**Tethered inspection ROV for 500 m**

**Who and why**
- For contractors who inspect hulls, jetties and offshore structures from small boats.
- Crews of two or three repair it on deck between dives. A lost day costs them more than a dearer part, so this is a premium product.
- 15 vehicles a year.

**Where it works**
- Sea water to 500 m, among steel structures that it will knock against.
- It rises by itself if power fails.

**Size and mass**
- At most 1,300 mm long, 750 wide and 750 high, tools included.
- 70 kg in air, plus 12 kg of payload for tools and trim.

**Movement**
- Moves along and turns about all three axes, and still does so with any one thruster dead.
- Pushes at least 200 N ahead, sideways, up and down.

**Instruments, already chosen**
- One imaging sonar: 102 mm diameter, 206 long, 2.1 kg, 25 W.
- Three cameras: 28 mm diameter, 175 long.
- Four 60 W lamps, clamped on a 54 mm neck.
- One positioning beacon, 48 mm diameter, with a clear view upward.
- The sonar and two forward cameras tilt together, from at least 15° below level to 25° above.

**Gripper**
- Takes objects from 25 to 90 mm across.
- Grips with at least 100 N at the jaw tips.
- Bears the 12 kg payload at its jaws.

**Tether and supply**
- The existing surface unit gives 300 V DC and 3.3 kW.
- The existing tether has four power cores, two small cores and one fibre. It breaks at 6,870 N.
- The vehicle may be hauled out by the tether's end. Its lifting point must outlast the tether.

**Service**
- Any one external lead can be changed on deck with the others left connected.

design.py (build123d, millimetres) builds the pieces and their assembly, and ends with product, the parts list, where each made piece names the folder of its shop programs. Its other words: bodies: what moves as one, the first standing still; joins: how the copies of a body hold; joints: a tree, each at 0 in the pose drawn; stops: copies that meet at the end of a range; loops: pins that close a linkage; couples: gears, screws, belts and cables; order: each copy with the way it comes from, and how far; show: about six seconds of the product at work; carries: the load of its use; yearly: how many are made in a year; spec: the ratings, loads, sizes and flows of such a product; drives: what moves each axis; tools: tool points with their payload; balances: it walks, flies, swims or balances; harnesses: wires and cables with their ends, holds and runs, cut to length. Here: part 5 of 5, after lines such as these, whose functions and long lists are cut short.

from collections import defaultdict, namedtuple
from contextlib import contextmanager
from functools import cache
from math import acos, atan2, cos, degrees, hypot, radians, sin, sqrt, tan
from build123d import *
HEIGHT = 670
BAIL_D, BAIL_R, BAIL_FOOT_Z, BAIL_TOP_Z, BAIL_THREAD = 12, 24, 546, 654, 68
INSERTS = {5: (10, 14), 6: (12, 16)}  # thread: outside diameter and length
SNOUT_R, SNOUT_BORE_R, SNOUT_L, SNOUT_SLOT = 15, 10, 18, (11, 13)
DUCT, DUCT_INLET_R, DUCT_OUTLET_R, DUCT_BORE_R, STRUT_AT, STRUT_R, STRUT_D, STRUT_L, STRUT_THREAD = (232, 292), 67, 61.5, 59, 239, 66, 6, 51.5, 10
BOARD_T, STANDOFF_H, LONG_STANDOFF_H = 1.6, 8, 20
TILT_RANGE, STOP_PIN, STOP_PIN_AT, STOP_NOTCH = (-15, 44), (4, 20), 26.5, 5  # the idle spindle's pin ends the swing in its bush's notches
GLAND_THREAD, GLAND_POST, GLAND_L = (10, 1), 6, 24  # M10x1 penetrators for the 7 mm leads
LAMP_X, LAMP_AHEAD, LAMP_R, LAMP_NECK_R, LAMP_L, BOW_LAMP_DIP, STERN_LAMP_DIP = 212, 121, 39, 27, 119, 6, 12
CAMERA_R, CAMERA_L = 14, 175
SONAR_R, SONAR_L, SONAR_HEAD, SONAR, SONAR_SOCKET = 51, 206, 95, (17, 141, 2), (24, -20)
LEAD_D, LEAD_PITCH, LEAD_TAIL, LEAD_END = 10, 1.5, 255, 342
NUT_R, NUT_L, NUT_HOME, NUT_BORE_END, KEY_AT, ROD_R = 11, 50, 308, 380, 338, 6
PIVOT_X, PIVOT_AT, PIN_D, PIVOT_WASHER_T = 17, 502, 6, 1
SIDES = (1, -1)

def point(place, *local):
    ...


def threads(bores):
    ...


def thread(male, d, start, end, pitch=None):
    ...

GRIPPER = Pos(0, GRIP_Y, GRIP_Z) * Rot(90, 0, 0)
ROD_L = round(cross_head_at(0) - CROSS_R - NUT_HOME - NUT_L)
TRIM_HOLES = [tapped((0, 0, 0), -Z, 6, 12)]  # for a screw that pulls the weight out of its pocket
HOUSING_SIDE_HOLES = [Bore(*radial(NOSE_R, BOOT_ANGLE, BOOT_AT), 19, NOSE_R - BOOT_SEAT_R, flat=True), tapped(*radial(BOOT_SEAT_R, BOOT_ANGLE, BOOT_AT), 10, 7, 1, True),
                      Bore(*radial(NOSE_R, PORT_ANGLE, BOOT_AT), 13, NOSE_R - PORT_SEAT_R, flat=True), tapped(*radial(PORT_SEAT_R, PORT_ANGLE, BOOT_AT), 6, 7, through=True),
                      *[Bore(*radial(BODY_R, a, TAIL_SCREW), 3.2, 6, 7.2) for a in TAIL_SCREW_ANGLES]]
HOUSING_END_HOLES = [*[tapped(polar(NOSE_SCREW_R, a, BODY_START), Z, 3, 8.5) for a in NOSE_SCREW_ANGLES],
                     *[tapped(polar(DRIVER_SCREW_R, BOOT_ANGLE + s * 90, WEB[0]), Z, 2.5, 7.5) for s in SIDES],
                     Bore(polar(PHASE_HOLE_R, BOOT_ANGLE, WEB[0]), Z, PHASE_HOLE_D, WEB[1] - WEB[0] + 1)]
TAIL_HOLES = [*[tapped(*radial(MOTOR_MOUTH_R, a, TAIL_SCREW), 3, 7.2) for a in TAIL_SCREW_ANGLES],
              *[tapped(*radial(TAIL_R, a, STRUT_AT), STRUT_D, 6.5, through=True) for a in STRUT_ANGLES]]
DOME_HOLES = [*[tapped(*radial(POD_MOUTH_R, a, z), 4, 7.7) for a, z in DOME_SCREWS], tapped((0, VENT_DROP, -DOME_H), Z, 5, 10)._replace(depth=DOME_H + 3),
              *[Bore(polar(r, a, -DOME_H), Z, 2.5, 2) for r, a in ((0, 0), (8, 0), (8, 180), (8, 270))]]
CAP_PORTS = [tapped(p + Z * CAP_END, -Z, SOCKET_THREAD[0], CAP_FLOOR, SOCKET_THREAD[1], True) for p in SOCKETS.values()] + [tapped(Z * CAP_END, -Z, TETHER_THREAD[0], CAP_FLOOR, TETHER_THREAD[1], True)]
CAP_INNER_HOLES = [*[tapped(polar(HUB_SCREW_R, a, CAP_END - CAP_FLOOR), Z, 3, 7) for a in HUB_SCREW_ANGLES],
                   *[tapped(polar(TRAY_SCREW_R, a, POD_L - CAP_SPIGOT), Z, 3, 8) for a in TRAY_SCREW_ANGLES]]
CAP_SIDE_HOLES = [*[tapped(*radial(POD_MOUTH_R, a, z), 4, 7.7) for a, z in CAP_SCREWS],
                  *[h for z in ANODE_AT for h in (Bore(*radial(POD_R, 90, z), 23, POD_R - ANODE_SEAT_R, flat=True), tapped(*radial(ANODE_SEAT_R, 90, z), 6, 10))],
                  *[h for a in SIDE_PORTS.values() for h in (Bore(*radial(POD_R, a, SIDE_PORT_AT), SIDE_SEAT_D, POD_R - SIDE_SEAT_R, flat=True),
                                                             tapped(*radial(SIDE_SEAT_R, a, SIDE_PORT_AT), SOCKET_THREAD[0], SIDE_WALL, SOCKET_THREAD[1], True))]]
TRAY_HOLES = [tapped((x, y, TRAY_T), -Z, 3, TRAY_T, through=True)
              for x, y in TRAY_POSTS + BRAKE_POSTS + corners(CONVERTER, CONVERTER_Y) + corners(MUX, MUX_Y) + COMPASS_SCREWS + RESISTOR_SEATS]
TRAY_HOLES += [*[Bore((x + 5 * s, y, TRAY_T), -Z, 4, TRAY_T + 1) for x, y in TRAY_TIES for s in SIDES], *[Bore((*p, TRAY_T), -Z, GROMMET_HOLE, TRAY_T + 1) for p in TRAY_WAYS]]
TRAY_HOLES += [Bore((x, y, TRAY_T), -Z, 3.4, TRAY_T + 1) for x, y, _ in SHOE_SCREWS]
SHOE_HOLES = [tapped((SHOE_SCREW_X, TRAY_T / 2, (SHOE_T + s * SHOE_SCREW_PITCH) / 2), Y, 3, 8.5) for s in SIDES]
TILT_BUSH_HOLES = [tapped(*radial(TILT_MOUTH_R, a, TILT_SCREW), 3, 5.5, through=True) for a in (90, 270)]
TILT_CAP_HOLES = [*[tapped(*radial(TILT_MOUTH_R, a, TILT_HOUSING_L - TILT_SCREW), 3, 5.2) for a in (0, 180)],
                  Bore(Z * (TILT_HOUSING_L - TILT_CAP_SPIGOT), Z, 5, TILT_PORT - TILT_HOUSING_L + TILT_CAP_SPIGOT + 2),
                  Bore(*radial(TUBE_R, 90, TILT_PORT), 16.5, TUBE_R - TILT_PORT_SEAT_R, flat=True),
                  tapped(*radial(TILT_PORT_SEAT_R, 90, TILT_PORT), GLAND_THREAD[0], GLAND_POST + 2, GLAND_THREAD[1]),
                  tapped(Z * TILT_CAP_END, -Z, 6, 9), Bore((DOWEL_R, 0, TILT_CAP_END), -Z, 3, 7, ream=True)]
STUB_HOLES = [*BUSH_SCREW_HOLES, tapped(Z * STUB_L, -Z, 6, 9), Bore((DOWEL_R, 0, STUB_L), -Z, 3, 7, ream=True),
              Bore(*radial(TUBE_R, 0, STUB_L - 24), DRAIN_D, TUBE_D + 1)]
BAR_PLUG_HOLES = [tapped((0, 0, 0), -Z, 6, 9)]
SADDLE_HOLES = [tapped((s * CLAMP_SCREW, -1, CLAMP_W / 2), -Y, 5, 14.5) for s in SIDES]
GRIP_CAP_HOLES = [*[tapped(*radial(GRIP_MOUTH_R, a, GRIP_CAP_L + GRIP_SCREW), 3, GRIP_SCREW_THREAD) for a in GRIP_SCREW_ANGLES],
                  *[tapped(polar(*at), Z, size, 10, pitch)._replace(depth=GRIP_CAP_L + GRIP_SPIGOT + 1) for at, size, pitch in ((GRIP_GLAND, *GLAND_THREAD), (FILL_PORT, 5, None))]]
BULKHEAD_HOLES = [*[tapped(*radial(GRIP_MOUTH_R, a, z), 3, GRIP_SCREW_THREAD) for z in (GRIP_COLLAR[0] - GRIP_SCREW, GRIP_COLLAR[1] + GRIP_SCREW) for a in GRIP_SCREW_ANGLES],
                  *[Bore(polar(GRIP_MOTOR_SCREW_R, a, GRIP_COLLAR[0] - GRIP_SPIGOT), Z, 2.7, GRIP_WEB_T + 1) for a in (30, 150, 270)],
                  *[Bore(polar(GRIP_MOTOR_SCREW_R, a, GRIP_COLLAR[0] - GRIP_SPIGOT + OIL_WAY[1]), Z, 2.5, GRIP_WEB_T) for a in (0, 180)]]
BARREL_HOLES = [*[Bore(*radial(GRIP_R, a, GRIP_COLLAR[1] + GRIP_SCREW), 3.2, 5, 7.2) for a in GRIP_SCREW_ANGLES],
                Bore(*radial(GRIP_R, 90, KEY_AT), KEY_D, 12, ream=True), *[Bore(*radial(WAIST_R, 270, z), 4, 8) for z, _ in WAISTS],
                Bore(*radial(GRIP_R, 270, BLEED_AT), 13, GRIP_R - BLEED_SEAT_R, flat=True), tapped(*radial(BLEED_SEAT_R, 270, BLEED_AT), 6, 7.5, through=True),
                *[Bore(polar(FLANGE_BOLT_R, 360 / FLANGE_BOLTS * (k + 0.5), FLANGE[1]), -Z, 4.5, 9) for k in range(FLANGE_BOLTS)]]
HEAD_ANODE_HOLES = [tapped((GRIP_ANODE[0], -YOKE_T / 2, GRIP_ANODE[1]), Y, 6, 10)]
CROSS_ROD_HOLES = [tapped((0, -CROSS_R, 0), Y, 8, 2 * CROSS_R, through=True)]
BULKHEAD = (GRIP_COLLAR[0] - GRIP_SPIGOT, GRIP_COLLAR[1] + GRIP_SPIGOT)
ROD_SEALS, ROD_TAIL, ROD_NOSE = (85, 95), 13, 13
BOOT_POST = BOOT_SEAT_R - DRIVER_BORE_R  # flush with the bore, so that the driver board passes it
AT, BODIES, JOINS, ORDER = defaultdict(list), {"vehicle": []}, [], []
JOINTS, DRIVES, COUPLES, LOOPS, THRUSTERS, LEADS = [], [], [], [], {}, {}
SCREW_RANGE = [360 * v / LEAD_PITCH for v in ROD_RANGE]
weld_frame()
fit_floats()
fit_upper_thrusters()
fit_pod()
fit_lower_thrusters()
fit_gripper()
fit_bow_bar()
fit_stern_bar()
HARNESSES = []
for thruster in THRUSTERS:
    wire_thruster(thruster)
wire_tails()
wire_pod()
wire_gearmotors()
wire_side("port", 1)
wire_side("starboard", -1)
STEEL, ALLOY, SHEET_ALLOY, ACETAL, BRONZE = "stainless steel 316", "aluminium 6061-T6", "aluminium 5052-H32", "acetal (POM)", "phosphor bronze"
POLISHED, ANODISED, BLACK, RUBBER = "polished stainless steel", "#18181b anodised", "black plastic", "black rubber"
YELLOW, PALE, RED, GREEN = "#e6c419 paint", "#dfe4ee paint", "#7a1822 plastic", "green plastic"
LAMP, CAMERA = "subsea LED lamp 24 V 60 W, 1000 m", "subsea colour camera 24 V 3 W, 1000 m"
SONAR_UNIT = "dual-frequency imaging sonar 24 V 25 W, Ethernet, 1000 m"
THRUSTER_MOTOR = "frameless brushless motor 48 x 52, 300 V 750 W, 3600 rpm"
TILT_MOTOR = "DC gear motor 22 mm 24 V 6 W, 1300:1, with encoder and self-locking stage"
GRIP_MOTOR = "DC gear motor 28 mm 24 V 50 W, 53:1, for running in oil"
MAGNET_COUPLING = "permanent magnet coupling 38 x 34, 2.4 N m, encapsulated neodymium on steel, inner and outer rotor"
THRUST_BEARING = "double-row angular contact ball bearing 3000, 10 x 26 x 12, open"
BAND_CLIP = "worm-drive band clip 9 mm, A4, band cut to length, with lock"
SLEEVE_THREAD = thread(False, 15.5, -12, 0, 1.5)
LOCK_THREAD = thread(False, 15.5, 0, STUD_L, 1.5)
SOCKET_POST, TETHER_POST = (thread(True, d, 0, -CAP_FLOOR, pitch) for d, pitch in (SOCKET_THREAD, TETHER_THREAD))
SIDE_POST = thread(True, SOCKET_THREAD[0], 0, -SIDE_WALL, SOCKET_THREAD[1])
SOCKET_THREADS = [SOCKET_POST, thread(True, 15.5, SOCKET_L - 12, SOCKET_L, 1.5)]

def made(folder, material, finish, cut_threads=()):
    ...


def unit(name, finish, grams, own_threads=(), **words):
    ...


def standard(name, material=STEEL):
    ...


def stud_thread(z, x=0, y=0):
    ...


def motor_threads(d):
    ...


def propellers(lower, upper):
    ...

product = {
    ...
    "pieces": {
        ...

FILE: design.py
        "Lifting bail": made("lifting_bail", STEEL, POLISHED, [thread(True, BAIL_D, (0, s * BAIL_R, 0), (0, s * BAIL_R, BAIL_THREAD)) for s in SIDES]),
        "Bail sleeve": made("bail_sleeve", STEEL, STEEL),
        "Guard ring": made("guard_ring", STEEL, POLISHED),
        "Inner guard arch": made("inner_guard_arch", STEEL, POLISHED),
        "Outer guard arch": made("outer_guard_arch", STEEL, POLISHED),
        "Top float": made("top_float", "foam", YELLOW),
        "Base float": made("base_float", "foam", YELLOW),
        "Side plate": made("side_plate", ACETAL, BLACK),
        "Top cover": made("top_cover", ACETAL, BLACK),
        "Skid": made("skid", ACETAL, BLACK),
        "Bumper": made("bumper", ACETAL, BLACK),
        "Trim weight": made("trim_weight", STEEL, STEEL, threads(TRIM_HOLES)),
        "Thruster nose": made("thruster_nose", ALLOY, ANODISED, [thread(False, 8, SNOUT_L, 30)]),
        "Nose ring": made("nose_ring", ACETAL, "white plastic"),
        "Thruster housing": made("thruster_housing", ALLOY, ANODISED, threads(HOUSING_SIDE_HOLES + HOUSING_END_HOLES)),
        "Thruster tail": made("thruster_tail", ALLOY, ANODISED, threads(TAIL_HOLES)),
        "Thruster shaft": made("thruster_shaft", STEEL, STEEL),
        "Barrier cup": made("barrier_cup", "titanium grade 2", "titanium"),
        "Right propeller": made("right_propeller", "PA12", RED),
        "Left propeller": made("left_propeller", "PA12", RED),
        "Duct": made("duct", "PA6", BLACK),
        "Duct strut": made("duct_strut", STEEL, POLISHED, [thread(True, STRUT_D, STRUT_THREAD - STRUT_L, -STRUT_L)]),
        "Post blade": made("post_blade", STEEL, "black paint"),
        "Post foot": made("post_foot", STEEL, "black paint"),
        "Right hanger": made("right_hanger", SHEET_ALLOY, ANODISED),
        "Left hanger": made("left_hanger", SHEET_ALLOY, ANODISED),
        "Driver board": made("driver_board", "FR4", GREEN),
        "Pod tube": made("pod_tube", ALLOY, PALE),
        "Pod dome": made("pod_dome", ALLOY, PALE, threads(DOME_HOLES)),
        "Pod cap": made("pod_cap", ALLOY, PALE, threads(CAP_PORTS + CAP_INNER_HOLES + CAP_SIDE_HOLES)),
        "Pod strap": made("pod_strap", STEEL, "black paint"),
        "Pod saddle": made("pod_saddle", "PA6", BLACK),
        "Board tray": made("board_tray", SHEET_ALLOY, "aluminium", threads(TRAY_HOLES)),
        "Tray shoe": made("tray_shoe", ALLOY, "aluminium", threads(SHOE_HOLES)),
        "Distribution board": made("distribution_board", "FR4", GREEN),
        "Tool board": made("tool_board", "FR4", GREEN),
        "Control board": made("control_board", "FR4", GREEN),
        "Brake board": made("brake_board", "FR4", GREEN),
        "Port bar bracket": made("port_bar_bracket", STEEL, STEEL),
        "Starboard bar bracket": made("starboard_bar_bracket", STEEL, STEEL),
        "Tilt housing": made("tilt_housing", STEEL, POLISHED),
        "Tilt end cap": made("tilt_end_cap", STEEL, POLISHED, threads(TILT_CAP_HOLES)),
        "Bar stub": made("bar_stub", STEEL, POLISHED, threads(STUB_HOLES)),
        "Tilt bush": made("tilt_bush", BRONZE, BRONZE, threads(TILT_BUSH_HOLES)),
        "Tilt spindle": made("tilt_spindle", STEEL, STEEL),
        "Idle spindle": made("idle_spindle", STEEL, STEEL),
        "Tilt tube": made("tilt_tube", STEEL, POLISHED),
        "Stern tube": made("stern_tube", STEEL, POLISHED),
        "Bar plug": made("bar_plug", STEEL, POLISHED, threads(BAR_PLUG_HOLES)),
        "Tee bracket": made("tee_bracket", STEEL, STEEL),
        "Clamp cap": made("clamp_cap", ACETAL, BLACK),
        "Sonar saddle": made("sonar_saddle", ACETAL, BLACK, threads(SADDLE_HOLES)),
        "Camera saddle": made("camera_saddle", ACETAL, BLACK, threads(SADDLE_HOLES)),
        "Gripper tube": made("gripper_tube", ALLOY, ANODISED),
        "Gripper cap": made("gripper_cap", ALLOY, ANODISED, threads(GRIP_CAP_HOLES)),
        "Gripper bulkhead": made("gripper_bulkhead", ALLOY, ANODISED, threads(BULKHEAD_HOLES)),
        "Gripper barrel": made("gripper_barrel", ALLOY, ANODISED, threads(BARREL_HOLES)),
        "Gripper head": made("gripper_head", ALLOY, ANODISED, threads(HEAD_ANODE_HOLES)),
        "Lead screw": made("lead_screw", STEEL, STEEL, [thread(True, LEAD_D, BULKHEAD[1], LEAD_END)]),
        "Drive nut": made("drive_nut", BRONZE, BRONZE, [thread(False, LEAD_D, 0, NUT_L)]),
        "Push rod": made("push_rod", STEEL, STEEL, [thread(True, LEAD_D, -3, -ROD_TAIL), thread(True, 8, ROD_L + 2.5, ROD_L + ROD_NOSE)]),
        "Cross head": made("cross_head", STEEL, STEEL, threads(CROSS_ROD_HOLES)),
        "Jaw": made("jaw", ALLOY, ANODISED),
        "Jaw link": made("jaw_link", ALLOY, ANODISED),
        "Gripper cradle": made("gripper_cradle", ACETAL, BLACK),
        "Cradle cap": made("cradle_cap", ACETAL, BLACK),
        "Thruster stator": unit(THRUSTER_MOTOR, "copper", 360),
        "Thruster rotor": unit(THRUSTER_MOTOR, "steel", 135),
        "Inner coupling magnet": unit(MAGNET_COUPLING, "steel", 105, material="steel"),
        "Outer coupling magnet": unit(MAGNET_COUPLING, STEEL, 110, material="stainless steel 430"),
        "Propeller bush": unit("flanged pump bush 8 x 12 x 5.5, flange 20 with water grooves, carbon-filled PEEK", "dark grey plastic", 0.9),
        "Hub bush": unit("plain pump bush 34 x 38 x 5, carbon-filled PEEK", "dark grey plastic", 1.6),
        "Thrust ring": unit("lapped alumina thrust washer 8 x 20 x 1.5 with D bore, for pumps", "white plastic", 1.5),
        "Wave washer": unit("wave spring washer for 22 mm bearings, 17 x 21.6 x 0.25", "steel", 0.3, material="spring steel", flexible=True),
        "Thermal pad": unit("self-adhesive insulating thermal gap pad 1 mm, 5 kV, die-cut", "grey rubber", 3, material="silicone"),
        "Board spacer": unit("nylon spacer 2.7 x 4 x 4", "white plastic", 0.03, material="PA6"),
        "Shoe pad": unit("self-adhesive thermal gap pad 2 mm, 3 W/mK, with a sliding film on its free face, die-cut", "grey rubber", 5, material="silicone"),
        "Grommet": unit("rubber grommet, bore 11, for a 14 hole in 3 sheet", RUBBER, 0.5, material="rubber EPDM"),
        "Cable boot": unit("moulded cable penetrator M10x1 with face seal and leads, 6 cores 600 V 5 A, earth core bonded to its body, 70 bar", RUBBER, 35, [thread(True, 10, 0, -BOOT_POST, 1)], material=STEEL),
        "Relief valve": unit("pressure relief valve M8 with face seal, 0.7 bar", "white plastic", 8, [thread(True, 8, 0, -10)]),
        "Vacuum plug M6": unit("vacuum test plug M6 with face seal", STEEL, 4, [thread(True, 6, 0, -6)]),
        "Vacuum plug M5": unit("vacuum and filling plug M5 with face seal", STEEL, 5, [thread(True, 5, 0, -8)]),
        "Anode": unit("zinc anode 22 x 10 with M6 stud", "zinc", 28, [thread(True, 6, 0, -8)]),
        "Deck plug": unit("nylon blanking screw M5x8", "white plastic", 0.5, [thread(True, 5, 0, -8)]),
        "Float insert M5": unit("bond-in threaded insert M5, A4", STEEL, 6, [thread(False, 5, 0, -INSERTS[5][1])], material=STEEL),
        "Float insert M6": unit("bond-in threaded insert M6, A4", STEEL, 10, [thread(False, 6, 0, -INSERTS[6][1])], material=STEEL),
        "Bulkhead socket": unit("wet-mate bulkhead socket 7/16-20 with face seal, anodised body, 6 contacts 5 A for 24 V, video and Ethernet, twisted tails", ANODISED, 22, SOCKET_THREADS),
        "Thruster socket": unit("wet-mate power socket 7/16-20 with face seal, anodised body, 8-way pattern with 6 contacts 600 V 5 A, wire tails", ANODISED, 24, SOCKET_THREADS),
        "Depth sensor": unit("pressure sensor 60 bar 7/16-20 with face seal, 24 V, RS-485", STEEL, 45, [SIDE_POST]),
        "Pod relief valve": unit("pressure relief valve 7/16-20 with face seal, anodised body, opens at 0.7 bar", ANODISED, 15, [SIDE_POST]),
        "Tether socket": unit("long hybrid tether socket 5/8-18 with face seal and cap, 4 contacts 600 V 15 A, 2 earth contacts and one fibre", STEEL, 280, [TETHER_POST]),
        "Cable plug": unit("wet-mate plug with locking sleeve, 6 contacts 5 A for 24 V, video and Ethernet, keyed", BLACK, 25, [SLEEVE_THREAD]),
        "Thruster plug": unit("wet-mate power plug with locking sleeve, 8-way pattern with 6 contacts 600 V 5 A, keyed", "#c8283c plastic", 25, [SLEEVE_THREAD]),
        "Lead plug": unit("wet-mate in-line plug, 6 contacts 300 V 5 A, keyed", BLACK, 15),
        "Locking sleeve": unit("screw-on locking sleeve for wet-mate plugs", "#c8283c plastic", 8, [LOCK_THREAD]),
        "Elbow plug": unit("wet-mate right-angle Ethernet plug with locking sleeve, 6 contacts 5 A, keyed", BLACK, 25, [LOCK_THREAD]),
        "Cable gland": unit("cable penetrator M10x1 with face seal, for 7 mm cable, 95 bar", STEEL, 24, [thread(True, GLAND_THREAD[0], 0, -GLAND_POST, GLAND_THREAD[1])]),
        "Power converter": unit("isolated DC-DC converter 300 V to 24 V 600 W, input from 180 V, baseplate cooled", "aluminium", 260),
        "Brake resistor": unit("aluminium-housed wirewound resistor 47 ohm 25 W, 550 V", "gold anodised", 14),
        "Fibre multiplexer": unit("fibre multiplexer 24 V 8 W with Ethernet switch, 3 video and serial channels", "blue paint", 220),
        "Attitude sensor": unit("inertial unit with compass, 5 V 0.5 W, serial", "orange paint", 55),
        "Leak probe": unit("self-adhesive leak probe with leads", "white plastic", 2),
        "Desiccant pack": unit("self-adhesive silica gel pack 25 g", "white plastic", 28),
        "Lamp": unit(LAMP, ANODISED, 620, stud_thread(LAMP_L)),
        "Lamp LED array": unit(LAMP, "#c8c8bc plastic", 20),
        "Lamp screw": unit(LAMP, STEEL, 0.3),
        "Camera": unit(CAMERA, POLISHED, 290, stud_thread(CAMERA_L)),
        "Camera window": unit(CAMERA, "#10141c plastic", 4),
        "Sonar": unit(SONAR_UNIT, "#1c1d20 paint", 2100, stud_thread(SONAR_L, *SONAR_SOCKET)),
        "Sonar screw": unit(SONAR_UNIT, STEEL, 0.6),
        "Beacon": unit("acoustic positioning beacon with its own battery, 1000 m", BLACK, 330),
        "Tilt gearmotor": unit(TILT_MOTOR, "steel", 170, motor_threads(2)),
        "Tilt gearmotor shaft": unit(TILT_MOTOR, "steel", 5),
        "Tolerance ring": unit("stainless tolerance ring 20 x 22 x 16, torque limiter that slips at 4 N m", STEEL, 3),
        "Tilt thrust washer": unit("filled PTFE thrust washer 12 x 18 x 1", "dark grey plastic", 0.3, material="PTFE"),
        "Gripper gearmotor": unit(GRIP_MOTOR, "steel", 330, motor_threads(2.5)),
        "Gripper gearmotor shaft": unit(GRIP_MOTOR, "steel", 5),
        "Compensator sleeve": unit("oil-proof rubber sleeve 42 x 48 x 80", RUBBER, 42, material="rubber NBR"),
        "Thruster band": unit(BAND_CLIP, "black paint", 9.5, material=STEEL, flexible=True),
        "Tee band": unit(BAND_CLIP, STEEL, 4.8, material=STEEL, flexible=True),
        "Bracket band": unit(BAND_CLIP, STEEL, 4.4, material=STEEL, flexible=True),
        "Lamp band": unit(BAND_CLIP, "black paint", 8.7, material=STEEL, flexible=True),
        "Camera band": unit(BAND_CLIP, STEEL, 4.8, material=STEEL, flexible=True),
        "Camera saddle band": unit(BAND_CLIP, STEEL, 5.5, material=STEEL, flexible=True),
        "Sonar band": unit(BAND_CLIP, "dark grey paint", 16, material=STEEL, flexible=True),
        "Sleeve band": unit(BAND_CLIP, "black paint", 7.7, material=STEEL, flexible=True),
        "Band lock": unit(BAND_CLIP, STEEL, 7, material=STEEL),
        "Tie saddle": unit("screw-on cable tie saddle 32 x 14, nylon", BLACK, 5, material="PA6"),
        "Saddle liner": unit("self-adhesive ribbed rubber strip 20 x 3, cut to length", RUBBER, 8, material="rubber EPDM"),
        "Standoff": unit("hexagon standoff M3 x 8, male and female", "brass", 1.5, [thread(True, 3, 0, -5), thread(False, 3, STANDOFF_H, 2)]),
        "Long standoff": unit("hexagon standoff M3 x 20, male and female", "brass", 4, [thread(True, 3, 0, -5), thread(False, 3, LONG_STANDOFF_H, LONG_STANDOFF_H - 6)]),
        "Cap nut": unit("long cap nut M4 x 21, A4", STEEL, 5, [thread(False, 4, 0, 15)], material=STEEL),
        "Shim": unit("shim ring DIN 988 10 x 14 x 1", STEEL, 0.6),
        "Pivot washer": unit("shim washer DIN 988 6 x 12 x 1, A4", STEEL, 0.7, material=STEEL),
        "Shoulder screw 6x30": unit("shoulder screw ISO 7379 6 x 30 M5, A4", STEEL, 11, [thread(True, 5, -30, -39.5)], material=STEEL),
        "Shoulder screw 6x35": unit("shoulder screw ISO 7379 6 x 35 M5, A4", STEEL, 11, [thread(True, 5, -35, -44.5)], material=STEEL),
        "Bearing 6900 inner ring": standard("BEARING 6900", "bearing steel 100Cr6"),
        "Bearing 6900 outer ring": standard("BEARING 6900", "bearing steel 100Cr6"),
        "Bearing 3000 inner ring": unit(THRUST_BEARING, "steel", 8, material="bearing steel 100Cr6"),
        "Bearing 3000 outer ring": unit(THRUST_BEARING, "steel", 17, material="bearing steel 100Cr6"),
        "O-ring 9.5x1.5": standard("ORING 9.5x1.5", "rubber NBR"),
        "O-ring 20x1.5": standard("ORING 20x1.5", "rubber NBR"),
        "O-ring 23x2": standard("ORING 23x2", "rubber NBR"),
        "O-ring 29x2": standard("ORING 29x2", "rubber NBR"),
        "O-ring 32x2": standard("ORING 32x2", "rubber NBR"),
        "O-ring 37x2": standard("ORING 37x2", "rubber NBR"),
        "O-ring 45x2": standard("ORING 45x2", "rubber NBR"),
        "O-ring 147x3": standard("ORING 147x3", "rubber NBR"),
        "Propeller clip": standard("DIN6799 6"),
        "Dowel 3x10": standard("ISO2338 3x10"),
        "Dowel 4x20": standard("ISO2338 4x20"),
        "Dowel 6x12": standard("ISO2338 6x12"),
        "Dowel 6x32": standard("ISO2338 6x32"),
        "Washer M6": standard("ISO7089 M6"),
        "Washer M12": standard("ISO7089 M12"),
        "Thin nut M10": standard("ISO4035 M10"),
        "Thin nut M12": standard("ISO4035 M12"),
        "Lock nut M12": standard("ISO7040 M12"),
        "Lock nut M5": standard("ISO7040 M5"),
        "Lock nut M4": standard("ISO10511 M4"),
        "Button screw M3x5": standard("ISO7380 M3x5"),
        "Button screw M4x25": standard("ISO7380 M4x25"),
        "Button screw M4x30": standard("ISO7380 M4x30"),
        "Button screw M5x12": standard("ISO7380 M5x12"),
        "Cap screw M2x6": standard("ISO4762 M2x6"),
        "Cap screw M2.5x8": standard("ISO4762 M2.5x8"),
        "Cap screw M2.5x12": standard("ISO4762 M2.5x12"),
        "Cap screw M3x6": standard("ISO4762 M3x6"),
        "Cap screw M3x8": standard("ISO4762 M3x8"),
        "Cap screw M3x10": standard("ISO4762 M3x10"),
        "Cap screw M3x20": standard("ISO4762 M3x20"),
        "Cap screw M4x12": standard("ISO4762 M4x12"),
        "Cap screw M5x20": standard("ISO4762 M5x20"),
        "Cap screw M6x12": standard("ISO4762 M6x12"),
        "Cap screw M6x16": standard("ISO4762 M6x16"),
        "Cap screw M6x20": standard("ISO4762 M6x20"),
        "Cap screw M6x55": standard("ISO4762 M6x55"),
        "Cap screw M6x75": standard("ISO4762 M6x75"),
        "Sunk screw M3x6": standard("ISO10642 M3x6"),
        "Sunk screw M3x10": standard("ISO10642 M3x10"),
        "Sunk screw M5x16": standard("ISO10642 M5x16"),
        "Sunk screw M5x20": standard("ISO10642 M5x20"),
    },
    "bodies": BODIES,
    "joins": JOINS,
    "joints": JOINTS,
    "loops": LOOPS,
    "couples": COUPLES,
    "stops": [{"joint": "gripper", "at": SCREW_RANGE[0], "between": ["Jaw-1", "Jaw-2"]},
              {"joint": "gripper", "at": SCREW_RANGE[1], "between": ["Drive nut-1", "Dowel 6x12-1"]},
              *[{"joint": "camera tilt", "at": angle, "between": ["Dowel 4x20-1", "Tilt bush-2"]} for angle in TILT_RANGE]],
    "drives": DRIVES,
    "tools": [{"on": "Gripper head-1", "at": list(point(GRIPPER, 0, 0, PIVOT_AT + 110)), "payload_kg": 12}],
    "balances": True,  # it swims, and its thrusters hold its attitude
    "harnesses": HARNESSES,
    "order": ORDER,
    "carries": [{"on": ["Base float-1"], "newtons": 120}],
    "show": [
        {"light": True, "move": {**propellers(360, 1080), "camera tilt": TILT_RANGE[1] - 2}, "seconds": 1.5},
        {"move": {**propellers(1800, 1440), "camera tilt": TILT_RANGE[0] + 2, "gripper": SCREW_RANGE[1] - 30}, "seconds": 2},
        {"move": {**propellers(1980, 1620), "gripper": SCREW_RANGE[0] + 30}, "seconds": 2},
        {"move": {**propellers(900, 360), "camera tilt": 0}, "seconds": 1.5},
    ],
    "spec": {"size": [655, None, HEIGHT], "grams": 70000, "volts": 300, "watts": 3300, "ip": 68,
             "loads": [{"on": "Lifting bail-1", "newtons": 6870, "way": [0, 0, 1]}]},  # the tether's breaking load
}
